**Background**

Technicians who splice optical fibre need a square, mirror-like end on the glass before it goes into the splicer. They strip the coating, then scratch and crack the bare glass at a set length. We need a small hand-worked bench-top fibre cleaver for this, with a closed container for the sharp offcuts. It will sell as trade equipment, about 6,000 a year.

**Goals**

- Cleave single silica fibre of 125 µm cladding, with 0.25 mm or 0.9 mm coating, without swapping parts.
- Leave 10 to 20 mm of bare glass, as splicers require, readable in 1 mm steps.
- Leave the end within 1° of square.
- Once the fibre is laid in, cleave it with at most two hand movements. The grip on the glass must not depend on how hard the user presses.
- The scoring movement takes at most 5 N, and opening the tool at most 15 N.
- The cutting edge lasts 40,000 cleaves. Cutting edge and gripping faces can be changed with screwdrivers and hex keys.
- Offcuts up to 20 mm long stay inside when the tool is carried.

**Constraints**

- Shut, with the offcut container: at most 110 x 95 x 70 mm, wherever the cutter stands. Mass at most 500 g.
- It stands loose on any flat, dry indoor bench and is handled daily. It must not tip over when a cover is let go.
- Any cover over the fibre opens by at least 90° and stays open there.
- If the movements are made in the wrong order, a 20 N finger push must not drive the cutting edge into the tool's other pieces.
- At the ends of travel, 100 N on whatever carries the cutter, or 50 N on an opening handle, must do no damage.
- No electricity or compressed air.

---

### What the glass asks for

The glass must be held on both sides of the cut, scratched underneath, then bent from above. Each action has to repeat without skill. Two movements are allowed, so shutting the tool must do all the gripping, and one push must both score and break.

Heights below are from the body's underside; a 1.5 mm rubber foot lies under it. The fibre runs at 40 mm. Two clamps stand 14.5 mm apart with the cutter midway.

### Choosing the movements

| Choice | Taken | Alternative | Why it loses |
|---|---|---|---|
| Scoring path | straight slide on a ball guide | blade on a 40 mm swinging arm | the edge touches the glass over 2 x √(11² - 10.94²) ≈ 2.3 mm, and the blade would turn 3.3° in that distance |
| Holding shut | magnet against a hard stop | finger pressure | one hand would have to hold about 14 N at the nose while the other scores |
| Breaking | anvil released by the slide | separate button | it adds a third movement, and can be pressed before the scratch is made |
| Frame | one body with all seats | plates screwed together | every joint between clamp and guide adds error to the blade's height |

### Gripping without the user's hand

Four rubber pads, 8 x 4 x 1.5 mm, pinch the glass. Each is squeezed 0.08 mm when the magnet's steel yoke lands on a strike plate in the deck. With an apparent modulus of about 5.3 MPa for bonded rubber of this shape, a pair grips with 32 mm² x 0.08/1.5 x 5.3 ≈ 9 N.

The clamps and two sprung plungers push the lid up at the fibre, 34 mm from the hinge. The magnet sits 55.8 mm from it and must hold (2 x 9 + 2.5 + 2) x 34/55.8 ≈ 14 N. A 16 x 3 x 3 mm block pulls 16 N bare, which is too close. In a steel yoke it should reach about 24 N, still to be tested.

That pull needs a lever. Two arms turn on the lid's nose, and lifting their bar presses their soles on the deck. The sole touches 5.8 mm behind the pivot and the bar is 13.7 mm in front, so the bar needs 24 x 5.8/(13.7 + 5.8) ≈ 7 N before friction.

### Scoring, then breaking

The cutter is a 22 mm carbide disc with twelve places, clamped so that it cannot spin. For 40,000 cleaves each place must give about 3,300. Its edge stands 0.06 mm above the underside of the glass.

The slide travels 16 mm. The disc's axis starts 5.5 mm in front of the fibre line and ends 10.5 mm behind it. A flat cam beside the disc holds the anvil up by 1.4 mm, which leaves its pad 0.8 mm above the glass. The cam runs out from under the follower when the disc's axis is about 9 mm behind the fibre. The edge below the fibre line is then 11 - √(11² - 9²) ≈ 4.7 mm down. The anvil drops with about 1.3 N and cracks the glass.

The dropped follower also blocks the cam's way back. If the slide is pushed forward with the lid shut, it stops after about 1.5 mm, before the disc can reach the anvil.

### Keeping the blade's height

Body, slide, guide, bracket, blade and pads can add up to ± 0.25 mm at the edge. The blade bracket therefore tilts about a dowel 8.5 mm behind the disc's axis. Its M3 height screw stands 24.2 mm in front of the dowel, so a turn moves the edge 0.5 x 8.5/24.2 ≈ 0.18 mm. The range is ± 0.4 mm. The slide and carriage lie on shoulders, so screw play does not enter the height.

### Laying in the fibre

Two vee grooves bring either coating's axis to 40 mm. A hinged flap with a pad for each groove holds the coating, and a sprung post in the lid presses on it. The adapter's end marks 10 mm and its scale runs from 11 to 20.

### A lid that stays up

The lid opens 116°, until a flat on its heel meets the hinge support. A torsion spring carries 33 of the shut lid's 44 N mm, and a wave washer brakes the hinge. The base and foot reach back under the hinge against tipping.

### Pieces at 6,000 a year

| Pieces | Material | Process and what it asks |
|---|---|---|
| Body | aluminium 6063-T6 | extruded I-section, sawn, milled, anodised; round pocket corners |
| Hinge support | aluminium 6063-T6 | extruded, sawn, reamed, anodised; one constant profile |
| Slide | aluminium 6061-T6 | milled from bar, anodised; open pockets |
| Lid, clamp bars, anvil, anvil face | zinc | die cast, nickel plated; draft; only the lid and anvil are machined |
| Blade bracket | steel C45 | investment cast; blade seat, spigot and pivot hole cut in one set-up |
| Magnet holder | steel 11SMnPb30 | sawn from flat; lips and pocket milled together |
| Strike plate; follower | steel DC01; stainless 304 | stamped; round corners and bends |
| Hinge shaft, pivot screws | steel C10C | cold headed, rolled threads; thread relief |
| Springs | spring steel | coiled |
| Presser post | acetal | moulded; slides in zinc |
| Cap, arms, adapter, flap, box, cover | ABS | moulded; even walls, draft |
| Lever bar | ABS | sawn from tube |
| Pads, foot | EPDM rubber | die-cut; the clamp pads keep their skin |

Bought: size 7 rail and carriage, blade, magnets, wave washer, shim, pins, nuts, washers and screws, and the tweezers to be packed with the tool. Tweezers and leaflet aren't in the model yet.

### Building it

1. Bond the clamp pads face down on a flat gauge, so that the glue takes up scatter in height.
2. Fit dowel, magnets and rail to the slide, then screw the carriage into the body.
3. Lower the blade bracket through the deck's window; fit the blade.
4. Fit strike plate, lower clamps, adapter, flap and hinge support.
5. Build the lid complete and pass the shaft through it, the support and the spring.
6. Set the squeeze at the magnet holder, then the blade's height; cleave test fibres.
7. Add the scrap box and its cover.
8. Pack the tool with its tweezers and leaflet.

### Check against the brief

| Target | Verdict |
|---|---|
| 125 µm glass, both coatings | met: a groove and flap pad for each |
| 10 to 20 mm in 1 mm steps | met: the adapter's end is 10 mm from the cutter, and ten marks run from 11 to 20 |
| End within 1° | to be tested; 0.04 mm between the lower pads tilts the fibre 0.16° |
| Two movements, grip independent of the hand | movements met: with the fibre under its flap, shut the lid and push the slide; the grip is to be tested, as it rests on the magnet's 24 N against the 14 N needed |
| Scoring at most 5 N | to be tested, with the slide's end magnets |
| Opening at most 15 N | to be tested; about 7 N before friction |
| 40,000 cleaves | to be tested; each of the twelve places must give about 3,300 |
| Changes with hand tools | met; the scrap box is unscrewed first, to reach the blade's screw |
| Offcuts stay in | 20 mm length met, the box is 28 mm long inside; the cover's snap is to be tested |
| 110 x 95 x 70 mm | met: 95 x 82 x 60 mm, the depth with the slide at the rear |
| 500 g | met: by their volumes in the model, body and lid take about 310 g and the other pieces less than 180 g |
| Loose on a dry bench, handled daily | it stands on a flat 59 x 62.5 mm rubber foot; daily handling is to be tested |
| No tipping | to be tested; the lid should land with about 9 mJ, and tipping takes 15 mJ |
| Opens 90° and stays | met: lid 116°, flap 99° |
| Wrong order, 20 N | met: the follower's leg stops the slide and sees 20 x 3.8/(0.6 x 4.5²/6) ≈ 38 MPa, where 304 yields at about 210 MPa |
| 100 N on the slide | to be tested; the rail screws see 100/(2 x 2.07) = 24 MPa, the carriage about 1 N m, and the front stop is a wall of the body only 1.5 mm thick, whose bending has to be worked out before release |
| 50 N on the lever's bar | to be tested; the open lid's heel presses with 50 x 70/5.85 ≈ 600 N, or 33 MPa on its 9 x 2 mm land |
| No electricity or air | met |

I accept the first three of these weak spots; the last two stay open:

- The slide can be reset only with the lid open.
- A lever left raised can prop the lid about 4° open.
- The lid stays where it is left only up to about 70°, then glides to its stop.
- The user puts each offcut into the box by hand. Bare glass this thin pricks the skin and breaks off in it, so a pair of flat-tipped steel tweezers is to be packed with every tool, and the leaflet is to say to lift offcuts only with them. Nothing in the tool forces their use. Either the tool gets a device that carries the offcut into the box, or the buyer agrees to tweezers; we have no answer yet.
- The lid spring works at about 1,050 MPa when shut. Its wire grade must be chosen, and its fatigue worked out for 40,000 openings.

design.py (build123d, millimetres) builds the pieces and their assembly, and ends with product, the parts list, where each made piece names the folder of its shop programs. Its other words: bodies: what moves as one, the first standing still; joins: how the copies of a body hold; joints: a tree, each at 0 in the pose drawn; after: joints that move first; holds_by: the pair that keeps a setting, or hand, or load; stops: copies that meet at the end of a range; followers: pushed along until they touch; springs: their two ends; order: each copy with the way it comes from, and how far; show: about six seconds of the product at work; limbs: a latch, tab or flap that bends as part of its piece; yearly: how many are made in a year; spec: the ratings, loads, sizes and flows of such a product. Part 1 of 2:

FILE: design.py
"""Bench-top optical fibre cleaver with a scrap box.

x runs along the fibre from the middle of the lid, y from the fibre toward the hinge, z up from the body's underside.
"""
from math import asin, atan2, copysign, cos, degrees, hypot, radians, sin, sqrt

from build123d import *


DRAFT, CORE_DRAFT = 1, 2
CLEAR = {2: 2.4, 2.5: 2.9, 3: 3.4, 4: 4.5}  # clearance holes
PITCH = {2: 0.4, 2.5: 0.45, 3: 0.5, 4: 0.7}
STOCK, WAX_STOCK = 0.3, 0.5  # left on die and investment castings for the mill

# Body
LEFT, RIGHT, FRONT, DECK_REAR, BASE_REAR = -40, 23, -27, 29, 38
FOOT_H, FOOT_W, FOOT_L, FOOT_R, FOOT_REAR = 1.5, 59, 62.5, 4, BASE_REAR - 0.5  # it reaches the rear edge, so that the open lid can't tip the tool
BASE_T, DECK, UNDER_LEFT, UNDER_RIGHT = 6, 38, 29, 31.5
WEB_LEFT, WEB_RIGHT, ROOT_R = -18, 2, 0.5
UNDERCUT = (-17, DECK_REAR + 6, UNDER_RIGHT - 7, UNDER_RIGHT + 1, 3.5)  # lets the blade's screw out under the deck
LEDGE = 13  # the hinge support stands on it
CORNER_R, DECK_EDGE_R, EDGE_BREAK = 5, 1.5, 0.3
SEAT = DECK - 2  # floor under the adapter and the lower clamps
RECESS_FRONT, RECESS_REAR, RECESS_BEVEL = -8.5, 9.5, 1
GROOVE_W, GROOVE_DEPTH, GROOVE_FRONT, DECK_GROOVE_X, LID_GROOVE_X = 3, 1.5, 13.5, -9.3, -4.4
RELIEF_AT, RELIEF_D, RELIEF_SINK, RELIEF_DEPTH = (-2.5, 9.5), 4, 6.5, 4.5
STRIKE_L, STRIKE_W, STRIKE_T, STRIKE_R, STRIKE_Y, STRIKE_PLAY = 22, 6.5, 2.5, 2.5, -21.4, 0.2
STRIKE_POCKET = (-STRIKE_L / 2 - STRIKE_PLAY, STRIKE_L / 2 + STRIKE_PLAY, STRIKE_Y - STRIKE_W / 2 - STRIKE_PLAY, STRIKE_Y + STRIKE_W / 2 + STRIKE_PLAY, STRIKE_R + STRIKE_PLAY)
SINK_D, SINK_H, SINK_MOUTH = 4.7, 1.5, 5.5  # ISO 7046 M2.5 head
BOX_SCREWS_Y, BOX_SCREW_Z, BOX_THREAD = (-7.5, 28.5), 3, 7

# Clamps and blade, for 125 um silica fibre
FIBRE_Z, BLADE_X, CLAMP_SPAN = DECK + 2, 13, 14.5
CLAMPS_X = (BLADE_X - CLAMP_SPAN / 2, BLADE_X + CLAMP_SPAN / 2)
BAR_W, BAR_PITCH, BAR_EAR, BAR_EAR_R, BAR_BLOCK, BAR_HOLE = 4, 16.5, 1.5, 1.9, 12, 2.2
# Pads of 50 Shore A are bonded face down on a flat gauge, which holds the bar's sole to 0.02 from their skin; a pair grips with 9 N
PAD_L, PAD_T, PAD_PROUD, PAD_SQUEEZE = 8, 1.5, 0.3, 0.08
PAD_GLUE = 0.2  # the glue line takes up the scatter of sheet and casting
BAR_SEAT = FIBRE_Z - SEAT + PAD_SQUEEZE - PAD_T
CLAMP_SCREWS = [(x, s * BAR_PITCH / 2) for x in CLAMPS_X for s in (-1, 1)]
CLAMP_POCKET = (3, RIGHT + 4, -12.5, 12.5, 3)  # left, right, front, rear, corner radius
WINDOW = (CLAMPS_X[0] + BAR_W / 2, CLAMPS_X[1] - BAR_W / 2, -17, 27, 3)
BLADE_D, BLADE_T, BLADE_BORE, BLADE_BEVEL, BLADE_Y = 22, 3, 5, 4, 10.5
BLADE_Z = FIBRE_Z - BLADE_D / 2  # the edge stands 0.06 above the underside of the glass

# Slide and bracket, y and z from the blade's axis
STROKE = 16
SLIDE_X, SLIDE_W, SLIDE_L, SLIDE_BOTTOM, SLIDE_TOP, SLIDE_WALL = 4, 14, 64, -20.5, -1, 4
BAY_FRONT, BAY_REAR, BAY_FLOOR, BAY_R = -26.5, 20.5, -17.5, 5.5
BRACKET_X, BRACKET_T, BRACKET_BOSS, BRACKET_BOSS_D = SLIDE_X + SLIDE_WALL, 3, 1.1, 7
BRACKET_SCREWS, BRACKET_HOLE, BRACKET_BOTTOM = [(-9, -12.5), (9, -12.5)], 4, -16.2
# The bracket tilts about a dowel behind the blade: a turn of the height screw raises the edge 0.18, and it goes 0.4 up or down
DOWEL_AT, DOWEL_D, DOWEL_L, DOWEL_PROUD, DOWEL_FIT = (8.5, -4.5), 3, 6, 2.3, 0.02
TOE_FRONT, TOE_REAR, TOE_W, TOE_BOTTOM, TOE_TOP, TOE_CHAMFER = -24, -13.2, 9.5, -15.7, -11.3, 1.5
ADJUST_X, LOCK_Y, HEIGHT_Y = 6.5, -20.5, -15.7
LOCK_SLOT_L, FRONT_SLOT_L = 4.4, 5  # the locking screw and the front bracket screw stand in slots along their swing
FRONT_SLOT_ANGLE = degrees(atan2(DOWEL_AT[1] - BRACKET_SCREWS[0][1], DOWEL_AT[0] - BRACKET_SCREWS[0][0])) + 90
CAM_FRONT, CAM_REAR, CAM_ROOT, CAM_TOP, CAM_T = -2.5, 13, 5, 9.5, 2
BRACKET_STEP_Z, BRACKET_STEP_Y = 1.2, (-11, -7)
BLADE_SEAT = BLADE_X - BLADE_T / 2 - BRACKET_X
BLADE_SEAT_D, SPIGOT_L, SPIGOT_PLAY = 13, 2.7, 0.03
GUARD_R, GUARD_T, GUARD_H, GUARD_W = 11.7, 1.3, 5.5, 25
HEIGHT_SCREW_L = 6

# Miniature size 7 profile rail; its carriage stands in the web and its rail goes with the slide
RAIL_L, RAIL_W, RAIL_H, RAIL_WAIST, RAIL_PITCH, RAIL_HEAD, RAIL_SINK = 38.5, 7, 4.8, 5.8, 15, 4.2, 2.3
GUIDE_H, GUIDE_GAP, GUIDE_Z = 8, 1.5, 20.5
CARRIAGE_W, CARRIAGE_L, CARRIAGE_BLOCK, CARRIAGE_PITCH, CARRIAGE_THREAD = 17, 22.5, 13.5, (8, 12), 2.5
GUIDE_FLOOR = SLIDE_X - GUIDE_H
RAIL_Y = DECK_REAR - RAIL_L / 2  # its end lies on the hinge support
CARRIAGE_Y = RAIL_Y - STROKE / 2
CHANNEL_FRONT = DECK_REAR - RAIL_L - STROKE  # the rail's front stop
CHANNEL_BOTTOM, CHANNEL_TOP, CHANNEL_R = 13.5, 30, 3.5
CARRIAGE_BAY_L, CARRIAGE_BAY_BOTTOM = 30, GUIDE_Z - CARRIAGE_W / 2  # the carriage's side lies on this shoulder
CHANNEL = (CHANNEL_FRONT, DECK_REAR + CHANNEL_R, CHANNEL_BOTTOM, CHANNEL_TOP, CHANNEL_R)
CARRIAGE_BAY = (CARRIAGE_Y - CARRIAGE_BAY_L / 2, CARRIAGE_Y + CARRIAGE_BAY_L / 2, CARRIAGE_BAY_BOTTOM, CHANNEL_TOP, CHANNEL_R)
CARRIAGE_GRIP, CARRIAGE_CBORE = 4, 4.2
CARRIAGE_HOLES = [(s * CARRIAGE_PITCH[0] / 2, t * CARRIAGE_PITCH[1] / 2) for s in (-1, 1) for t in (-1, 1)]
CARRIAGE_SCREWS = [(CARRIAGE_Y + y, GUIDE_Z + z) for y, z in CARRIAGE_HOLES]
RAIL_HOLES = (-RAIL_PITCH / 2, RAIL_PITCH / 2)  # the carriage uncovers one at each end of its travel
RAIL_SCREWS = [(RAIL_Y - BLADE_Y + y, GUIDE_Z - BLADE_Z) for y in RAIL_HOLES]
# The slide lies on the rail's upper side with a shoulder, which fixes its height
RAIL_TOP, RAIL_SHOULDER_W, RAIL_SHOULDER_H = GUIDE_Z + RAIL_W / 2 - BLADE_Z, 2.8, 0.8
RAIL_SHOULDER = (RAIL_Y - BLADE_Y - RAIL_L / 2, RAIL_Y - BLADE_Y + RAIL_L / 2, RAIL_TOP, RAIL_TOP + RAIL_SHOULDER_W)
# At each end of the stroke a magnet in the slide stands at an edge of the carriage's steel block, and draws the slide onto its stop
DETENT_D, DETENT_T, DETENT_GAP, DETENT_Z, GLUE_PLAY = 4, 3, 0.3, 14.5, 0.15
DETENTS = [(CARRIAGE_Y - BLADE_Y + y, DETENT_Z - BLADE_Z) for y in (-CARRIAGE_BLOCK / 2, CARRIAGE_BLOCK / 2 + STROKE)]
DETENT_SEAT = DETENT_T + DETENT_GAP - GUIDE_GAP

# Hinge
HINGE_Y, HINGE_Z, LID_Z, LID_OPEN = 34, 40.5, 46.5, 116
HINGE_DROP, HEEL = LID_Z - HINGE_Z, 4.7
SUPPORT_X, SUPPORT_W, KNUCKLE_R = -7.5, 20, HINGE_Y - DECK_REAR
SUPPORT_REAR = HEEL * cos(radians(LID_OPEN)) + HINGE_DROP * sin(radians(LID_OPEN))  # the open lid's heel lies on it
HEEL_LAND, HEEL_W = 2, 9
SLOT_W, SLOT_DEPTH = 6.5, 4.5
# A greased wave washer takes up the lid's end play, and brakes it with about 12 N mm
WAVE_BORE, WAVE_D, WAVE_T, WAVE_H, SHIM_T = 4.2, 8, 0.1, 0.5, 0.5
SUPPORT_SCREWS_Z, SUPPORT_GRIP, SUPPORT_CBORE, SUPPORT_THREAD = (18.5, 28), 3.5, 8, 8
BORE_D, SHAFT_D, SHAFT_HEAD_D, SHAFT_HEAD_H, SHAFT_SLOT = 4, 3.96, 5.4, 2.8, (0.8, 1.2)
HEAD_X, HEAD_BORE, JOURNAL_L, SHAFT_L, SHAFT_CONE, SHAFT_THREAD = 18.5, 7, 39, 46.5, 1.1, 5.8
ROLLED_D = 3 - 0.65 * PITCH[3]  # the neck behind a rolled M3 thread
# The spring bears most of the shut lid's weight (33 of 44 N mm), and holds the open lid on its stop
WIRE, COIL_PITCH, COIL_TURNS, LEG_L, PRELOAD = 0.7, 0.75, 7, 17, 20
COIL_R = HINGE_Z - DECK + GROOVE_DEPTH - WIRE / 2
LEG_RISE = degrees(asin((HINGE_DROP + GROOVE_DEPTH) / hypot(LEG_L, COIL_R + WIRE / 2)) - atan2(COIL_R + WIRE / 2, LEG_L))
COIL_ANGLE = 360 * COIL_TURNS + 180 - LEG_RISE - LID_OPEN
COIL_L = COIL_PITCH * COIL_ANGLE / 360

# Lid, z from its underside
LID_W, LID_T, LID_FRONT, LID_REAR, LID_BACK_R, LID_EDGE_R = 46, 7, -25.5, HINGE_Y + HEEL, 3, 0.5
LUG_R, LUG_BLEND, LUG_LEFT, LUG_RIGHT = 4.5, 3, -22.6, 20.3
LUGS = [(LUG_LEFT, SUPPORT_X - SUPPORT_W / 2), (SUPPORT_X + SUPPORT_W / 2 + SHIM_T + WAVE_H, LUG_RIGHT)]
NOSE_W, NOSE_REAR, NOSE_H, NOSE_BAY_W, NOSE_BAY_REAR, NOSE_R = 35, -15.7, 6.5, 27, -19.3, 2.7
NOSE_BAY_ROOF = 1.8  # the pivot screws' holes come out whole under it
BOSS_H, BOSS_L, BOSS_W = LID_Z - FIBRE_Z - (FIBRE_Z - SEAT), BAR_PITCH + BAR_W, 5.2
BOSS_THREAD = 4.5
CORE_LEFT, CORE_RIGHT, CORE_L, CORE_FLOOR = -20.5, 8, 21, 3.5  # hollow under the cap
REAR_CORES, REAR_CORE_Z, REAR_CORE_DEPTH = [(-21, -7.5), (2, 21)], (1.4, 4.4), 11
TOP_PANEL, UNDER_PANEL, PANEL_DEPTH = (-21, 21, 15, 31), (-22, -6.7, 10.7, 25.3), 0.3
EJECTORS, EJECTOR_D, EJECTOR_DEPTH = [(-20, -10), (-20, 6.4), (17.3, 18.2)], 4.8, 0.1
NOSE_EJECTORS, NOSE_EJECTOR_D = [(-15.2, -18.1), (15.2, -18.1)], 3
PEGS, PEG_HOLE = [(-2, -5.6), (1.2, 5.6)], 3.6
SIDE_HOLE_AT, SIDE_HOLE_D, SIDE_HOLE_DEPTH = (21, 4), 2.5, 4
# The steel holder is the magnet's yoke: its lips land on the strike plate and pull about 24 N, where the pads and springs need 14
HOLDER_L, HOLDER_W, HOLDER_H, HOLDER_PITCH, HOLDER_SCREW_Z = 20, 5, 9.7, 10.5, -2.8
HOLDER_HOLE = 3.1  # its play sets the pads' squeeze
HOLDER_Z, SCOOP_R = DECK - LID_Z, 2.3
MAGNET_L, MAGNET_W, MAGNET_T, MAGNET_SUNK = 16, 3, 3, 0.3
POCKET_W, LIP_H = 3.3, 0.6
POCKET_L, POCKET_R = 17.8, 1.3  # round corners
CAP_L, CAP_W, CAP_H, CAP_R, CAP_WALL, CAP_EDGE_R, CAP_RIM = 45, 25, 5, 3.5, 1.5, 1, 3
CAP_BOSS_D, CAP_PILOT, PEG_D, PEG_CORE, PEG_END, SPRING_PEG_D = 4.6, 1.75, 3.4, 1.5, 2, 2
CEILING = LID_T + CAP_H - CAP_WALL

# Anvil and presser
ANVIL_W, ANVIL_L, ANVIL_R, ANVIL_PLAY, FLANGE, FLANGE_T = 6, 17, 1.5, 0.08, 1.2, 1.6  # it runs greased in the lid's bare zinc
FACE_PITCH, FACE_EAR, FACE_EAR_R, FACE_BLOCK, FACE_SEAT, ANVIL_PAD_L, ANVIL_THREAD = 12, 1, 0.6, 7.6, 2.1, 6, 4.2
ANVIL_BEND = 0.5  # how far the pad drops past the fibre's axis
STRIP_T, STRIP_R, STRIP_L, STRIP_LEFT, STRIP_RIGHT, STRIP_SKIRT = 0.6, 0.6, 16.4, -3.2, 2.4, 1.6
TIP_ROOT, TIP_FRONT, TIP_REAR, TIP_R, CAM_LIFT = 2, 4, 6.5, 0.6, 1.4
FACE_Z = FIBRE_Z - ANVIL_BEND + PAD_T + FACE_SEAT - LID_Z
ANVIL_Z = FACE_Z + STRIP_T
TIP_DEPTH = LID_Z + FACE_Z - (BLADE_Z + CAM_TOP - CAM_LIFT)
ANVIL_TRAVEL = CEILING - LID_T - FLANGE_T
POST_X, POST_D, POST_L, POST_BODY_D, POST_STEP, POST_HOLE, POST_PLAY = -13.5, 6.4, 6.5, 8, 0.5, 2, 0.2
POST_EARS, POST_EAR_W, POST_WEB, POST_TRAVEL = 10.4, 2.4, 1.5, 4
COLLAR_D, COLLAR_TOP, COLLAR_SLOT = 10.6, 9, 3  # the post's guide under the cap
SPRING_D, SPRING_WIRE, SPRING_COILS, SPRING_FREE, SPRING_Z, SPRING_BORE = 3, 0.3, 8, 10.5, 2, 3.7
SPRING_L = CEILING - SPRING_Z
ANVIL_SPRING_Y, ANVIL_SPRING_Z, ANVIL_SPRING_FREE = 4, 3.5, 9.5  # over the follower's tip, so that the cam doesn't cock the anvil
ANVIL_SPRING_L = CEILING - ANVIL_SPRING_Z

# Lever: the arm's outline is taken at rest, about its pivot
PIVOT_Y, PIVOT_Z, LEVER_SWING = -21.8, -0.5, 45
ARM_T, ARM_X, ARM_R, ARM_END_R, ARM_RIM, ARM_POCKET = 4.3, 18.7, 5, 3.7, 1.1, 2
ARM_REACH, ARM_ANGLE, ARM_EDGE_R = 14.4, 165.5, 0.4
ARM_END = (ARM_REACH * cos(radians(ARM_ANGLE)), ARM_REACH * sin(radians(ARM_ANGLE)))
ARM_FOOT = {(-6.7, -1.8): 3, (3.5, -7.6): 1.5, (8, -7.6): 8, (11, -5.8): 1.5, (11, -PIVOT_Z): 1.5}  # corner: its radius
ARM_BACK = ARM_ANGLE - 90 + degrees(asin((ARM_R - ARM_END_R) / ARM_REACH))  # the way that the arm's back faces
CHEEK_SCOOP_R, HUB_D, HUB_H, ARM_BORE = 5.6, 7, 1.1, 4.2
CHEEK_REACH = 4.6  # the raised arm's back lies flat on the lid's cheek, this far along
CHEEK = [Vector(PIVOT_Y, PIVOT_Z) + Vector(ARM_R, s).rotate(Axis.Z, ARM_BACK - LEVER_SWING) for s in (0, CHEEK_REACH)]
CHEEK_Y = CHEEK[1].X
GRIP_D, GRIP_BORE, GRIP_PEG_D, GRIP_PEG_L, GRIP_CORE, GRIP_CORE_DEPTH = 6.5, 4, 3.8, 4, 2.4, 4
PIVOT_D, PIVOT_HEAD_D, PIVOT_HEAD_H, PIVOT_THREAD, RELIEF_NECK, RELIEF_L = 4, 5.4, 2.6, 4.5, 2.3, 0.8
PIVOT_RIM_D, PIVOT_RIM_T, PIVOT_TAP = 6.6, 0.7, (NOSE_W - NOSE_BAY_W) / 2
PIVOT_RECESS, PIVOT_RECESS_DEPTH, PIVOT_HEAD_R, PIVOT_PLAY = (3, 0.8), 1.5, 1.1, 0.2
SHOULDER_L = ARM_X + ARM_T - ARM_POCKET - NOSE_W / 2 + PIVOT_PLAY

# Adapter and flap, z from the adapter's underside
ADAPTER_RIGHT, ADAPTER_PLAY, SHELF, BED, STRIP = 3, 0.1, 2.4, FIBRE_Z - SEAT, 5
ADAPTER_FRONT, ADAPTER_REAR = RECESS_FRONT + ADAPTER_PLAY, RECESS_REAR - ADAPTER_PLAY
COATINGS = {0.9: -1, 0.25: 1.2}  # coating diameter: its groove's y
STRIP_REAR, STRIP_NOTCH, BED_REAR, MID_RIB, REAR_RIB, RIB_W = -1.7, -2.5, 3.4, 0.3, 4.4, 1.2
TEETH_X, TEETH_Y, TEETH_H = (-28.5, -25.5), (-4.7, -2.4, MID_RIB), 6
END_BLOCK, END_BLOCK_H = (0.5, ADAPTER_RIGHT, 2.5, REAR_RIB + RIB_W / 2), 5.2
WING_LEFT, WING_RIGHT, WING_FRONT, WING_REAR, WING_R, WING_NOTCH_R = -2.5, 7.6, -13.6, -10.6, 2.5, 2.6
ADAPTER_BAYS, BAY_Y = [(-38.5, -32), (-30.8, -24.2), (-17.2, -8), (-6.8, 1.5)], (-6.8, 1.8)
TICKS, TICK_W, TICK_DEPTH, TICK_L, TICK_LONG = range(11, 21), 0.25, 0.15, 2, 3  # cleave lengths; the adapter's end marks 10
ADAPTER_SCREW, ADAPTER_CBORE, ADAPTER_GRIP = (-20.4, -5.3), 4.5, 2.9
FLAP_LEFT, FLAP_RIGHT, FLAP_T, FLAP_PLAY, FLAP_R, FLAP_HEEL, FLAP_BEVEL = -23.3, -8.5, 2, 0.2, 2.2, 1.4, 1.6
FLAP_X = (FLAP_LEFT + FLAP_RIGHT) / 2
FLAP_Y, FLAP_Z, FLAP_LUGS, FLAP_RELIEF = 6, 4.8, (-27.3, -3.3), 0.3
FLAP_BOSS, FLAP_BOSS_H = (FLAP_LEFT, -17.7, ADAPTER_FRONT, -1.5), 0.6
FLAP_PAD_L, FLAP_PAD_W, FLAP_STEP = 12, 2.2, 0.35  # a pad for each groove; the thick coating's lies higher by the step
FLAP_PADS = [(-1.2, FLAP_STEP), (1.2, 0)]
CATCH_D, CATCH_T, CATCH_PROUD = 4, 2, 0.3
FLAP_OPEN = degrees(atan2(FLAP_HEEL, FLAP_R) + asin((FLAP_Z - SHELF) / hypot(FLAP_R, FLAP_HEEL)))
PIN_D, PIN_L, PIN_FREE = 1.5, 20, 1.7  # ISO 8742 pin; the ridges on its middle third are left undrawn

# Scrap box and cover
BOX_W, BOX_FRONT, BOX_REAR, BOX_BOTTOM, BOX_TOP, BOX_R, BOX_WALL, BOX_GAP = 31, -13, 12.5, 7, 35, 2.5, 1.5, 0.4
BOX_X = RIGHT + BOX_GAP + BOX_W / 2
BOX_FLANGE_T, BOX_FLANGE_END = 3, 4
BOX_FLANGE_REAR = BOX_SCREWS_Y[1] + BOX_FLANGE_END
GUSSETS_Y, GUSSET_T, GUSSET_L = (-3, 3, 9), 1.4, 22
FLANGE_FACE = Plane((RIGHT - BOX_X + BOX_FLANGE_T, 0, BOX_SCREW_Z), z_dir=Vector(1, 0, 0).rotate(Axis.Y, 0.6))  # with its draft
COVER_T, COVER_FRONT, COVER_EDGE, COVER_LIP, COVER_TAB = 2, -19.5, 0.6, 1.5, (7.5, 3.5)
COVER_R, COVER_GAP, BOX_KNUCKLE_W, COVER_PLAY = 2, 2.5, 8, 0.2
COVER_Y = BOX_REAR + COVER_GAP
COVER_PANEL, COVER_RIB_Y, COVER_RIB_PITCH, COVER_RIB_W, COVER_RELIEF = (26, -10.5, 10.5), -15.5, 1.8, 0.9, 0.4
# A tongue under the cover's lip snaps below a rib on the box, and lets go at about 4 N
SNAP_RIB_W, SNAP_RIB_T, SNAP_DEPTH, TONGUE_W, TONGUE_T, TONGUE_L, BARB_W, BARB, BARB_LAND = 8, 0.8, 6.4, 7, 1.1, 8.2, 6, 0.8, 0.3
TONGUE_Y = BOX_FRONT - SNAP_RIB_T - COVER_PLAY - COVER_Y
COVER_REST = (BOX_FLANGE_REAR - COVER_Y, BOX_TOP - BOX_BOTTOM)  # the cover swings right over, onto the flange's end
COVER_OPEN = 180 + degrees(atan2(COVER_REST[1], COVER_REST[0]) - asin(COVER_T / hypot(*COVER_REST)))

UP = (Align.CENTER, Align.CENTER, Align.MIN)
DOWN = (Align.CENTER, Align.CENTER, Align.MAX)
CUT = Mode.SUBTRACT

def area(x0, x1, y0, y1, r=0, mode=Mode.ADD):
    """A rectangle between its sides, in the open sketch."""
    with Locations(((x0 + x1) / 2, (y0 + y1) / 2)):
        if r:
            RectangleRounded(x1 - x0, y1 - y0, r, mode=mode)
        else:
            Rectangle(x1 - x0, y1 - y0, mode=mode)


def drafted(sketch, amount, taper=0, mode=Mode.ADD):
    """Extrudes a sketch in the open part; its walls lean in by the taper."""
    for face in sketch.faces():
        way = face.normal_at() * amount
        solid = Solid.extrude(face, way)
        if taper:
            walls = solid.faces().filter_by(lambda f: abs(f.normal_at().dot(way)) < 1e-6)
            solid = solid.draft(walls, Plane(face.center(), z_dir=way), taper)
        add(solid, mode=mode)


def pad(x0, x1, y0, y1, start, end, r=0, taper=0, mode=Mode.ADD, on=Plane.XY):
    """Such a rectangle, extruded from one level to another."""
    with BuildSketch(on.offset(start)) as outline:
        area(x0, x1, y0, y1, r)
    drafted(outline.sketch, end - start, taper, mode)


def rod(points, d, start, end, taper=0, mode=Mode.ADD, on=Plane.XY):
    """Circles, extruded from one level to another."""
    with BuildSketch(on.offset(start)) as circles:
        with Locations(*points):
            Circle(d / 2)
    drafted(circles.sketch, end - start, taper, mode)


def hole(points, d, start, end, taper=0, on=Plane.XY):
    rod(points, d, start, end, taper, CUT, on)


def blind_thread(points, d, start, depth, on=Plane.XY):
    """A tapped hole, with its core hole two pitches deeper."""
    hole(points, d, start, start + depth, on=on)
    hole(points, d - PITCH[d], start, start + depth + copysign(2 * PITCH[d], depth), on=on)


def polar(r, angle):
    return r * cos(radians(angle)), r * sin(radians(angle))


ACROSS = Plane.YZ  # y and z, levels along x
FACING = Plane.XZ  # x and z, levels toward the front


def body_section(stock=0):
    """The extruded I-section, in x and z."""
    with BuildSketch() as section:
        area(LEFT - stock, RIGHT + stock, -stock, DECK + stock)
        area(LEFT - stock, WEB_LEFT, BASE_T, UNDER_LEFT, mode=CUT)
        area(WEB_RIGHT, RIGHT + stock, BASE_T, UNDER_RIGHT, mode=CUT)
        fillet(section.vertices().filter_by(lambda v: LEFT < v.X < RIGHT), ROOT_R)
    return section.sketch


def make_body():
    with BuildPart() as body:
        with BuildSketch(FACING.offset(-FRONT)):
            add(body_section())
        extrude(amount=FRONT - BASE_REAR)
        with BuildPart(mode=Mode.INTERSECT):
            pad(LEFT, RIGHT, FRONT, BASE_REAR, 0, LEDGE, CORNER_R)
            pad(LEFT, RIGHT, FRONT, DECK_REAR, LEDGE, DECK, CORNER_R)
        fillet(body.edges().group_by(Axis.Z)[-1], DECK_EDGE_R)
        # recess for the adapter, seats for the lower clamps, window for the blade
        pad(LEFT, BLADE_X, RECESS_FRONT, RECESS_REAR, DECK, SEAT, mode=CUT)
        with BuildSketch(ACROSS.offset(LEFT)):
            Polygon((RECESS_REAR, DECK - RECESS_BEVEL), (RECESS_REAR + RECESS_BEVEL, DECK), (RECESS_REAR, DECK), align=None)
        extrude(amount=BLADE_X - LEFT, mode=CUT)
        for (*sides, r), floor in ((CLAMP_POCKET, SEAT), (WINDOW, UNDER_RIGHT), (STRIKE_POCKET, DECK - STRIKE_T)):
            pad(*sides, DECK, floor, r, mode=CUT)
            pad(*sides, DECK - EDGE_BREAK, DECK, r, -45, CUT)
        with BuildSketch(Plane.XY.offset(DECK)):  # groove for the lid spring's leg
            with Locations((DECK_GROOVE_X, DECK_REAR)):
                SlotOverall(2 * (DECK_REAR - GROOVE_FRONT), GROOVE_W, rotation=90)
        extrude(amount=-GROOVE_DEPTH, mode=CUT)
        with Locations((*RELIEF_AT, DECK)):
            CounterSinkHole(RELIEF_D / 2, RELIEF_SINK / 2, RELIEF_DEPTH, 90)
        # channel for the rail, and the carriage's seat
        for *sides, r in (CHANNEL, CARRIAGE_BAY):
            pad(*sides, WEB_RIGHT, GUIDE_FLOOR, r, mode=CUT, on=ACROSS)
        hole(CARRIAGE_SCREWS, CLEAR[2], WEB_LEFT, GUIDE_FLOOR, on=ACROSS)
        hole(CARRIAGE_SCREWS, CARRIAGE_CBORE, LEFT, GUIDE_FLOOR - CARRIAGE_GRIP, on=ACROSS)
        pad(*UNDERCUT[:4], RIGHT, BLADE_X, UNDERCUT[4], mode=CUT, on=ACROSS)
        # tapped holes
        hole(CLAMP_SCREWS, 2, SEAT, UNDER_RIGHT)
        hole([ADAPTER_SCREW], 2, SEAT, UNDER_LEFT)
        hole([(0, STRIKE_Y)], 2.5, DECK, CHANNEL_TOP - 1)
        blind_thread([(y, BOX_SCREW_Z) for y in BOX_SCREWS_Y], 3, RIGHT, -BOX_THREAD, ACROSS)
        blind_thread([(SUPPORT_X, z) for z in SUPPORT_SCREWS_Z], 4, -DECK_REAR, SUPPORT_THREAD, FACING)
    return body.part


def make_foot_pad():
    with BuildPart() as foot:
        with BuildSketch():
            RectangleRounded(FOOT_W, FOOT_L, FOOT_R)
        extrude(amount=FOOT_H)
    return foot.part


def make_strike_plate():
    with BuildPart() as plate:
        pad(-STRIKE_L / 2, STRIKE_L / 2, -STRIKE_W / 2, STRIKE_W / 2, 0, -STRIKE_T, STRIKE_R)
        CounterSinkHole(CLEAR[2.5] / 2, SINK_MOUTH / 2, counter_sink_angle=90)
    return plate.part


def pad_bar(pitch, ear, ear_r, block, seat, pad_length, glue=0):
    """A bar with two screw ears, and two shoulders that a rubber pad lies between."""
    top = seat + PAD_T - PAD_PROUD
    with BuildPart() as bar:
        pad(-BAR_W / 2, BAR_W / 2, -(pitch + BAR_W) / 2, (pitch + BAR_W) / 2, 0, ear, ear_r, DRAFT)
        pad(-BAR_W / 2, BAR_W / 2, -block / 2, block / 2, 0, top, taper=DRAFT)
        pad(-BAR_W, BAR_W, -pad_length / 2, pad_length / 2, seat - glue, top, taper=-CORE_DRAFT, mode=CUT)
        hole([(0, -pitch / 2), (0, pitch / 2)], BAR_HOLE, 0, ear, -CORE_DRAFT)
    return bar.part


def make_clamp_bar():
    return pad_bar(BAR_PITCH, BAR_EAR, BAR_EAR_R, BAR_BLOCK, BAR_SEAT, PAD_L, PAD_GLUE)


def make_anvil_face():
    return pad_bar(FACE_PITCH, FACE_EAR, FACE_EAR_R, FACE_BLOCK, FACE_SEAT, ANVIL_PAD_L)


def block(length, width, height):
    with BuildPart() as piece:
        Box(length, width, height, align=UP)
    return piece.part


def make_clamp_pad():
    return block(BAR_W, PAD_L, PAD_T)


def make_anvil_pad():
    return block(BAR_W, ANVIL_PAD_L, PAD_T)


def make_flap_pad():
    return block(FLAP_PAD_L, FLAP_PAD_W, STRIP - BED)


def make_slide():
    with BuildPart() as slide:
        pad(-SLIDE_L / 2, SLIDE_L / 2, SLIDE_BOTTOM, SLIDE_TOP, 0, SLIDE_W, on=ACROSS)
        pad(BAY_FRONT, BAY_REAR, BAY_FLOOR, SLIDE_TOP + BAY_R, SLIDE_WALL, SLIDE_W, BAY_R, mode=CUT, on=ACROSS)
        pad(*RAIL_SHOULDER, 0, -RAIL_SHOULDER_H, on=ACROSS)
        hole(BRACKET_SCREWS, 3, 0, SLIDE_WALL, on=ACROSS)
        hole(RAIL_SCREWS, 2, 0, SLIDE_WALL, on=ACROSS)
        hole([DOWEL_AT], DOWEL_D - DOWEL_FIT, -RAIL_SHOULDER_H, SLIDE_WALL, on=ACROSS)
        hole(DETENTS, DETENT_D + GLUE_PLAY, 0, DETENT_SEAT, on=ACROSS)
        hole([(SLIDE_WALL + ADJUST_X, LOCK_Y)], 3, SLIDE_BOTTOM, BAY_FLOOR + 1)
    return slide.part


def make_blade_bracket(cast=False):
    stock = WAX_STOCK if cast else 0
    step_front, step_rear = BRACKET_STEP_Y
    with BuildPart() as bracket:
        with BuildSketch(ACROSS) as plate:
            Polygon((TOE_FRONT, TOE_BOTTOM), (TOE_REAR, TOE_BOTTOM), (TOE_REAR, BRACKET_BOTTOM), (CAM_REAR, BRACKET_BOTTOM), (CAM_REAR, CAM_ROOT),
                    (step_rear, CAM_ROOT), (step_rear, BRACKET_STEP_Z), (step_front, BRACKET_STEP_Z), (TOE_FRONT, TOE_TOP), align=None)
            fillet(plate.vertices().filter_by(lambda v: v.Y == BRACKET_BOTTOM and v.X > 0), 3)
        extrude(amount=BRACKET_T)
        pad(CAM_FRONT, CAM_REAR, CAM_ROOT, CAM_TOP, BRACKET_T - CAM_T, BRACKET_T, on=ACROSS)
        pad(TOE_FRONT, TOE_REAR, TOE_BOTTOM, TOE_TOP, 0, TOE_W, on=ACROSS)
        chamfer(bracket.edges().filter_by(Axis.X).group_by(Axis.Y)[0].group_by(Axis.Z)[0], TOE_CHAMFER)  # clears the corner of the slide's bay
        with BuildSketch(ACROSS.offset(BRACKET_T)):  # guard round the lower edge of the blade
            Circle(GUARD_R + GUARD_T)
            Circle(GUARD_R, mode=CUT)
            area(-GUARD_W / 2, GUARD_W / 2, BRACKET_BOTTOM, -CAM_ROOT, mode=Mode.INTERSECT)
            with Locations(*BRACKET_SCREWS):
                Circle(BRACKET_BOSS_D / 2 + 1, mode=CUT)
        extrude(amount=GUARD_H - BRACKET_T)
        rod(BRACKET_SCREWS, BRACKET_BOSS_D, BRACKET_T, BRACKET_T + BRACKET_BOSS, on=ACROSS)
        with BuildSketch(ACROSS.offset(BRACKET_T)):  # the blade's seat
            Circle(BLADE_SEAT_D / 2)
            area(-BLADE_SEAT_D, BLADE_SEAT_D, -BLADE_SEAT_D, CAM_ROOT, mode=Mode.INTERSECT)
        extrude(amount=BLADE_SEAT + stock - BRACKET_T)
        rod([(0, 0)], BLADE_BORE - SPIGOT_PLAY + 2 * stock, BLADE_SEAT, BLADE_SEAT + SPIGOT_L, on=ACROSS)
        if not cast:
            hole([(0, 0)], 3, 0, TOE_W, on=ACROSS)
            hole([DOWEL_AT], DOWEL_D + DOWEL_FIT, 0, BRACKET_T, on=ACROSS)
            hole(BRACKET_SCREWS[1:], BRACKET_HOLE, 0, TOE_W, on=ACROSS)
            with BuildSketch(ACROSS):
                with Locations(BRACKET_SCREWS[0]):
                    SlotOverall(FRONT_SLOT_L, BRACKET_HOLE, rotation=FRONT_SLOT_ANGLE)
            extrude(amount=TOE_W, mode=CUT)
            with BuildSketch(Plane.XY.offset(TOE_BOTTOM)):
                with Locations((ADJUST_X, LOCK_Y)):
                    SlotOverall(LOCK_SLOT_L, CLEAR[3], rotation=90)
            extrude(amount=TOE_TOP - TOE_BOTTOM, mode=CUT)
            hole([(ADJUST_X, HEIGHT_Y)], 3, TOE_BOTTOM, TOE_TOP)
    return bracket.part


def support_section():
    """The hinge support's extruded profile, about the hinge's axis."""
    with BuildSketch() as section:
        Circle(KNUCKLE_R)
        area(-KNUCKLE_R, SUPPORT_REAR, LEDGE - HINGE_Z, 0)
    return section.sketch


def make_hinge_support():
    screws = [(0, z - HINGE_Z) for z in SUPPORT_SCREWS_Z]
    with BuildPart() as support:
        with BuildSketch(ACROSS):
            add(support_section())
        extrude(amount=SUPPORT_W / 2, both=True)
        pad(-SLOT_W / 2, SLOT_W / 2, -KNUCKLE_R, KNUCKLE_R, -SLOT_DEPTH, KNUCKLE_R, mode=CUT)
        hole([(0, 0)], BORE_D, -SUPPORT_W, SUPPORT_W, on=ACROSS)
        hole(screws, CLEAR[4], KNUCKLE_R, -KNUCKLE_R, on=FACING)
        hole(screws, SUPPORT_CBORE, KNUCKLE_R - SUPPORT_GRIP, -KNUCKLE_R, on=FACING)
    return support.part


def make_hinge_shaft():
    with BuildPart() as shaft:
        with BuildSketch(Plane.XZ):
            Polygon((0, -SHAFT_L), (1.5, -SHAFT_L), (1.5, SHAFT_THREAD - SHAFT_L), (ROLLED_D / 2, SHAFT_THREAD - SHAFT_L), (ROLLED_D / 2, -JOURNAL_L - SHAFT_CONE),
                    (SHAFT_D / 2, -JOURNAL_L), (SHAFT_D / 2, 0), (SHAFT_HEAD_D / 2, 0), (SHAFT_HEAD_D / 2, SHAFT_HEAD_H), (0, SHAFT_HEAD_H), align=None)
        revolve(axis=Axis.Z)
        chamfer(shaft.edges().group_by(Axis.Z)[0] + shaft.edges().group_by(Axis.Z)[-1], EDGE_BREAK)
        with Locations((0, 0, SHAFT_HEAD_H)):
            Box(SHAFT_HEAD_D + 1, *SHAFT_SLOT, align=DOWN, mode=CUT)
    return shaft.part


def spring_path():
    """The lid spring's coil about z, and the tips of its legs: on the deck, and in the open lid."""
    coil = Edge.make_helix(COIL_PITCH, COIL_L, COIL_R).rotate(Axis.Z, -90)
    return coil, coil @ 0 - Vector(LEG_L, 0), coil @ 1 + Vector(polar(LEG_L, COIL_ANGLE))


def make_lid_spring():
    coil, deck_tip, lid_tip = spring_path()
    with BuildPart() as spring:
        with BuildSketch(Plane(coil @ 0, z_dir=coil % 0)):
            Circle(WIRE / 2)
        sweep(path=coil, is_frenet=True)
        for end, way in zip(spring.faces().filter_by(GeomType.PLANE).sort_by(Axis.Z), (deck_tip - coil @ 0, lid_tip - coil @ 1)):
            extrude(end, LEG_L, way.normalized())
    return spring.part


def rear_hollows(mode):
    # they thin the casting over the lugs
    for x0, x1 in REAR_CORES:
        pad(x0, x1, *REAR_CORE_Z, -LID_REAR, REAR_CORE_DEPTH - LID_REAR, 1, CORE_DRAFT, mode, FACING)


def cheek_hollows(mode):
    # the lever's arms turn in them, and stop on their flats
    for side in (-1, 1):
        with BuildSketch(ACROSS.offset(side * NOSE_W / 2)) as hollow:
            with Locations((PIVOT_Y, PIVOT_Z)):
                Circle(CHEEK_SCOOP_R)
            Polygon((PIVOT_Y, PIVOT_Z), *CHEEK, align=None)
        drafted(hollow.sketch, side * LID_T, mode=mode)

def make_lid(cast=False):
    stock = STOCK if cast else 0
    holder_screws = [(s * HOLDER_PITCH / 2, HOLDER_SCREW_Z) for s in (-1, 1)]
    with BuildPart() as lid:
        pad(-LID_W / 2, LID_W / 2, LID_FRONT, LID_REAR, 0, LID_T, taper=DRAFT)
        fillet(lid.edges().group_by(Axis.Z)[-1].sort_by(Axis.Y)[-1], LID_BACK_R)
        fillet(lid.edges().filter_by(lambda e: e.bounding_box().min.Z > 1 and abs(e.center().X) > NOSE_W / 2), LID_EDGE_R)
        for x0, x1 in ((-LID_W, -NOSE_W / 2), (NOSE_W / 2, LID_W)):  # room for the lever's arms
            pad(x0, x1, FRONT - LID_T, CHEEK_Y, 0, LID_T, taper=-DRAFT, mode=CUT)
        cheek_hollows(CUT)
        # nose round the magnet
        with BuildSketch(mode=Mode.PRIVATE) as nose:
            area(-NOSE_W / 2, NOSE_W / 2, LID_FRONT, NOSE_REAR)
            fillet(nose.vertices().group_by(Axis.Y)[-1], NOSE_R)
        drafted(nose.sketch, -NOSE_H, DRAFT)
        pad(stock - NOSE_BAY_W / 2, NOSE_BAY_W / 2 - stock, FRONT - LID_T, NOSE_BAY_REAR - stock, -NOSE_H, NOSE_BAY_ROOF, NOSE_R, CORE_DRAFT if cast else 0, CUT)
        with BuildPart(mode=CUT):  # scoops behind the magnet's screws
            with Locations(*[(x, NOSE_REAR + SCOOP_R / 2, -SCOOP_R / 4) for x, _ in holder_screws]):
                Sphere(SCOOP_R)
            pad(-NOSE_W, NOSE_W, NOSE_REAR, 0, -LID_T, LID_T, mode=Mode.INTERSECT)
        # hinge lugs
        for x0, x1 in LUGS:
            with BuildPart():
                with BuildSketch(ACROSS.offset(-LID_W)) as lug:
                    with Locations((HINGE_Y, -HINGE_DROP)):
                        Circle(LUG_R)
                    Polygon((HINGE_Y - LUG_R, -HINGE_DROP), (HINGE_Y + LUG_R, -HINGE_DROP), (LID_REAR, 0), (HINGE_Y - HEEL, 0), align=None)
                    area(HINGE_Y - HEEL - LUG_BLEND - 1, HINGE_Y, 0, 1)
                    fillet(lug.vertices().sort_by_distance((HINGE_Y - HEEL, 0, 0))[0], LUG_BLEND)
                extrude(amount=2 * LID_W)
                pad(x0 - stock, x1 + stock, 0, LID_W, 0, -2 * HINGE_DROP, taper=DRAFT if cast else 0, mode=Mode.INTERSECT)
        with BuildSketch(ACROSS.offset(SUPPORT_X)):  # the heel's land
            Polygon((LID_REAR, 0), (LID_REAR - 2 * HEEL_LAND, 0), Vector(LID_REAR, 0) + Vector(polar(HEEL_LAND, LID_OPEN + 90)), align=None)
        extrude(amount=HEEL_W / 2, both=True)
        for x in CLAMPS_X:
            pad(x - BOSS_W / 2, x + BOSS_W / 2, -BOSS_L / 2, BOSS_L / 2, 0, -BOSS_H - stock, 0.5, DRAFT)
        # marks in the underside, and the groove for the spring's leg
        pad(*UNDER_PANEL, 0, PANEL_DEPTH, 1.5, mode=CUT)
        hole(EJECTORS, EJECTOR_D, 0, EJECTOR_DEPTH)
        hole(NOSE_EJECTORS, NOSE_EJECTOR_D, -NOSE_H, EJECTOR_DEPTH - NOSE_H)
        with BuildSketch():
            with Locations((LID_GROOVE_X, (GROOVE_FRONT + DECK_REAR) / 2)):
                SlotOverall(DECK_REAR - GROOVE_FRONT, GROOVE_W, rotation=90)
        extrude(amount=GROOVE_DEPTH, taper=10, mode=CUT)
        # the top: name panel, hollow under the cap, and the holes that open into it
        pad(*TOP_PANEL, LID_T, LID_T - PANEL_DEPTH, 1, mode=CUT)
        pad(CORE_LEFT, CORE_RIGHT, -CORE_L / 2, CORE_L / 2, LID_T, CORE_FLOOR, 2, CORE_DRAFT, CUT)
        rear_hollows(CUT)
        rod([(POST_X, 0)], COLLAR_D, CORE_FLOOR, COLLAR_TOP, DRAFT)
        pad(POST_X - COLLAR_SLOT / 2, POST_X + COLLAR_SLOT / 2, -COLLAR_D, COLLAR_D, CORE_FLOOR, COLLAR_TOP, taper=-CORE_DRAFT, mode=CUT)
        hole([(POST_X, 0)], POST_BODY_D + POST_PLAY - 3 * stock, 0, COLLAR_TOP, -CORE_DRAFT if cast else 0)
        hole(PEGS, PEG_HOLE, 0, CORE_FLOOR, -CORE_DRAFT)
        hole([(0, 0)], CLEAR[2], 0, CORE_FLOOR, -CORE_DRAFT)
        w, l = ANVIL_W / 2 - stock, ANVIL_L / 2 - stock
        pad(BLADE_X - w, BLADE_X + w, -l, l, LID_T, 0, ANVIL_R, CORE_DRAFT if cast else 0, CUT)
        if not cast:
            hole([(HINGE_Y, -HINGE_DROP)], BORE_D, -LID_W, LID_W, on=ACROSS)
            hole([(HINGE_Y, -HINGE_DROP)], HEAD_BORE, HEAD_X, LID_W, on=ACROSS)
            hole(CLAMP_SCREWS[:2], 2, -BOSS_H, CORE_FLOOR)
            blind_thread(CLAMP_SCREWS[2:], 2, -BOSS_H, BOSS_THREAD)
            hole(holder_screws, 2.5, -NOSE_BAY_REAR, -NOSE_REAR, on=FACING)
            for side in (-1, 1):
                hole([(PIVOT_Y, PIVOT_Z)], 3, side * NOSE_W / 2, 0, on=ACROSS)
            hole([SIDE_HOLE_AT], SIDE_HOLE_D, LID_W / 2, LID_W / 2 - SIDE_HOLE_DEPTH, on=ACROSS)
    return lid.part


def make_cap():
    inside = CAP_H - CAP_WALL
    with BuildPart() as cap:
        pad(-CAP_L / 2, CAP_L / 2, -CAP_W / 2, CAP_W / 2, 0, CAP_H, CAP_R, CORE_DRAFT)
        fillet(cap.edges().group_by(Axis.Z)[-1], CAP_EDGE_R)
        pad(CAP_WALL - CAP_L / 2, CAP_L / 2 - CAP_WALL, CAP_WALL - CAP_W / 2, CAP_W / 2 - CAP_WALL, 0, inside, CAP_R - CAP_WALL, CORE_DRAFT, CUT)
        fillet(cap.edges(Select.LAST).group_by(Axis.Z)[-1], ROOT_R)
        pad(CAP_RIM - CAP_L / 2, CAP_L / 2 - CAP_RIM, CAP_RIM - CAP_W / 2, CAP_W / 2 - CAP_RIM, CAP_H, CAP_H - PANEL_DEPTH, 2, mode=CUT)
        # screw boss, locating pegs and spring pegs
        rod([(0, 0)], CAP_BOSS_D, inside, CORE_FLOOR - LID_T, DRAFT)
        rod(PEGS, PEG_D, PEG_END - LID_T, inside, -DRAFT / 2)
        hole(PEGS, PEG_CORE, PEG_END - LID_T, inside, DRAFT / 2)
        hole([(0, 0)], CAP_PILOT, CORE_FLOOR - LID_T, inside - 1, DRAFT / 2)
        rod([(POST_X, 0), (BLADE_X, ANVIL_SPRING_Y)], SPRING_PEG_D, inside, SPRING_Z + POST_TRAVEL - LID_T, DRAFT)
    return cap.part


def make_anvil(cast=False):
    stock = 1.5 * STOCK if cast else 0
    height, w, l = LID_T - ANVIL_Z, (ANVIL_W - ANVIL_PLAY) / 2, (ANVIL_L - ANVIL_PLAY) / 2
    with BuildPart() as anvil:
        pad(-w - stock, w + stock, -l - stock, l + stock, height, 0, ANVIL_R + stock, DRAFT if cast else 0)
        pad(-w - FLANGE, w + FLANGE, -l - FLANGE, l + FLANGE, height, height + FLANGE_T, ANVIL_R, CORE_DRAFT)
        # two seats for the spring, so that it goes in either way round
        hole([(0, -ANVIL_SPRING_Y), (0, ANVIL_SPRING_Y)], SPRING_BORE, height + FLANGE_T, ANVIL_SPRING_Z - ANVIL_Z, CORE_DRAFT)
        if not cast:
            blind_thread([(0, -FACE_PITCH / 2), (0, FACE_PITCH / 2)], 2, 0, ANVIL_THREAD)
    return anvil.part


def make_follower():
    with BuildPart() as follower:
        with BuildSketch(FACING) as section:
            area(STRIP_LEFT, STRIP_RIGHT, 0, STRIP_T)
            area(STRIP_LEFT, STRIP_LEFT + STRIP_T, -TIP_DEPTH, 0)
            fillet(section.vertices().sort_by_distance((STRIP_LEFT + STRIP_T, 0, 0))[0], STRIP_R)
            fillet(section.vertices().sort_by_distance((STRIP_LEFT, STRIP_T, 0))[0], STRIP_R + STRIP_T)
        extrude(amount=STRIP_L / 2, both=True)
        with BuildSketch(ACROSS) as side:  # the tip rides on the cam, behind the fibre
            Polygon((-STRIP_L, STRIP_T), (-STRIP_L, -STRIP_SKIRT), (TIP_ROOT, -STRIP_SKIRT), (TIP_FRONT, -TIP_DEPTH), (TIP_REAR, -TIP_DEPTH),
                    (TIP_REAR, -STRIP_SKIRT), (STRIP_L, -STRIP_SKIRT), (STRIP_L, STRIP_T), align=None)
            fillet(side.vertices().filter_by(lambda v: abs(v.X) < STRIP_L), TIP_R)
        extrude(amount=STRIP_L, both=True, mode=Mode.INTERSECT)
        hole([(0, -FACE_PITCH / 2), (0, FACE_PITCH / 2)], BAR_HOLE, 0, STRIP_T)
    return follower.part


def make_presser_post():
    with BuildPart() as post:
        rod([(0, 0)], POST_D, -POST_STEP, -POST_L, DRAFT)
        fillet(post.edges().group_by(Axis.Z)[0], 0.4)
        rod([(0, 0)], POST_BODY_D, CORE_FLOOR, -POST_STEP, DRAFT / 2)
        rod([(0, 0)], POST_BODY_D, CORE_FLOOR, CEILING - POST_TRAVEL, DRAFT / 2)
        pad(-POST_EAR_W / 2, POST_EAR_W / 2, -POST_EARS / 2, POST_EARS / 2, CORE_FLOOR, CORE_FLOOR + FLANGE_T, taper=DRAFT)
        hole([(0, 0)], SPRING_BORE, CEILING - POST_TRAVEL, SPRING_Z, DRAFT)
        hole([(0, 0)], POST_HOLE, -POST_L, SPRING_Z - POST_WEB, DRAFT / 2)
    return post.part


def make_plunger_spring():
    return washer(SPRING_D - 2 * SPRING_WIRE, SPRING_D, SPRING_L)


def make_anvil_spring():
    return washer(SPRING_D - 2 * SPRING_WIRE, SPRING_D, ANVIL_SPRING_L)


def make_magnet_holder():
    with BuildPart() as holder:
        Box(HOLDER_L, HOLDER_W, HOLDER_H, align=UP)
        Box(HOLDER_L, POCKET_W, LIP_H, align=UP, mode=CUT)
        pad(-POCKET_L / 2, POCKET_L / 2, -POCKET_W / 2, POCKET_W / 2, 0, MAGNET_SUNK + MAGNET_T, POCKET_R, mode=CUT)
        hole([(s * HOLDER_PITCH / 2, HOLDER_SCREW_Z - HOLDER_Z) for s in (-1, 1)], HOLDER_HOLE, -HOLDER_W, HOLDER_W, on=FACING)
    return holder.part


def make_right_arm():
    toe = degrees(asin(-PIVOT_Z / ARM_R))
    with BuildPart() as arm:
        with BuildSketch(ACROSS, mode=Mode.PRIVATE) as outline:
            with BuildLine():
                hub = CenterArc((0, 0), ARM_R, toe, ARM_BACK - toe)
                end = CenterArc(ARM_END, ARM_END_R, ARM_BACK, ARM_ANGLE + 90 - ARM_BACK)
                Line(hub @ 1, end @ 0)
                Polyline(end @ 1, *ARM_FOOT, hub @ 0)
            make_face()
            for corner, r in ARM_FOOT.items():
                fillet(outline.vertices().sort_by_distance(corner)[0], r)
        drafted(outline.sketch, ARM_T, DRAFT)
        fillet(arm.edges().group_by(Axis.X)[-1], ARM_EDGE_R)
        with BuildSketch(ACROSS.offset(ARM_T)):  # sunk side, inside a rim
            add(offset(outline.sketch_local, -ARM_RIM, mode=Mode.PRIVATE))
            area(-ARM_REACH - ARM_END_R, ARM_END[0] + ARM_END_R, -ARM_REACH, ARM_REACH, mode=CUT)
        extrude(amount=-ARM_POCKET, mode=CUT)
        rod([(0, 0)], HUB_D, 0, -HUB_H, on=ACROSS)
        rod([ARM_END], GRIP_PEG_D, 0, -GRIP_PEG_L, DRAFT / 2, on=ACROSS)
        hole([ARM_END], GRIP_CORE, ARM_T, ARM_T - GRIP_CORE_DEPTH, DRAFT, on=ACROSS)
        hole([(0, 0)], ARM_BORE, -HUB_H, ARM_T, on=ACROSS)
    return arm.part


def make_left_arm():
    return mirror(make_right_arm(), ACROSS)


def make_lever_bar():
    return washer(GRIP_BORE, GRIP_D, 2 * ARM_X)


def cross_outline(span, width):
    a, b = span / 2, width / 2
    return [(a, -b), (a, b), (b, b), (b, a), (-b, a), (-b, b), (-a, b), (-a, -b), (-b, -b), (-b, -a), (b, -a), (b, -b)]


def make_pivot_screw():
    with BuildPart() as screw:
        Cylinder(PIVOT_HEAD_D / 2, PIVOT_HEAD_H, align=UP)
        fillet(screw.edges().group_by(Axis.Z)[-1], PIVOT_HEAD_R)
        Cylinder(PIVOT_RIM_D / 2, PIVOT_RIM_T, align=UP)
        Cylinder(PIVOT_D / 2, SHOULDER_L, align=DOWN)
        Cylinder(RELIEF_NECK / 2, SHOULDER_L + PIVOT_THREAD, align=DOWN)
        rod([(0, 0)], 3, -SHOULDER_L - RELIEF_L, -SHOULDER_L - PIVOT_THREAD)
        chamfer(screw.edges().group_by(Axis.Z)[0], EDGE_BREAK)
        with BuildSketch(Plane.XY.offset(PIVOT_HEAD_H)):
            Polygon(*cross_outline(*PIVOT_RECESS), align=None)
        extrude(amount=-PIVOT_RECESS_DEPTH, mode=CUT)
    return screw.part
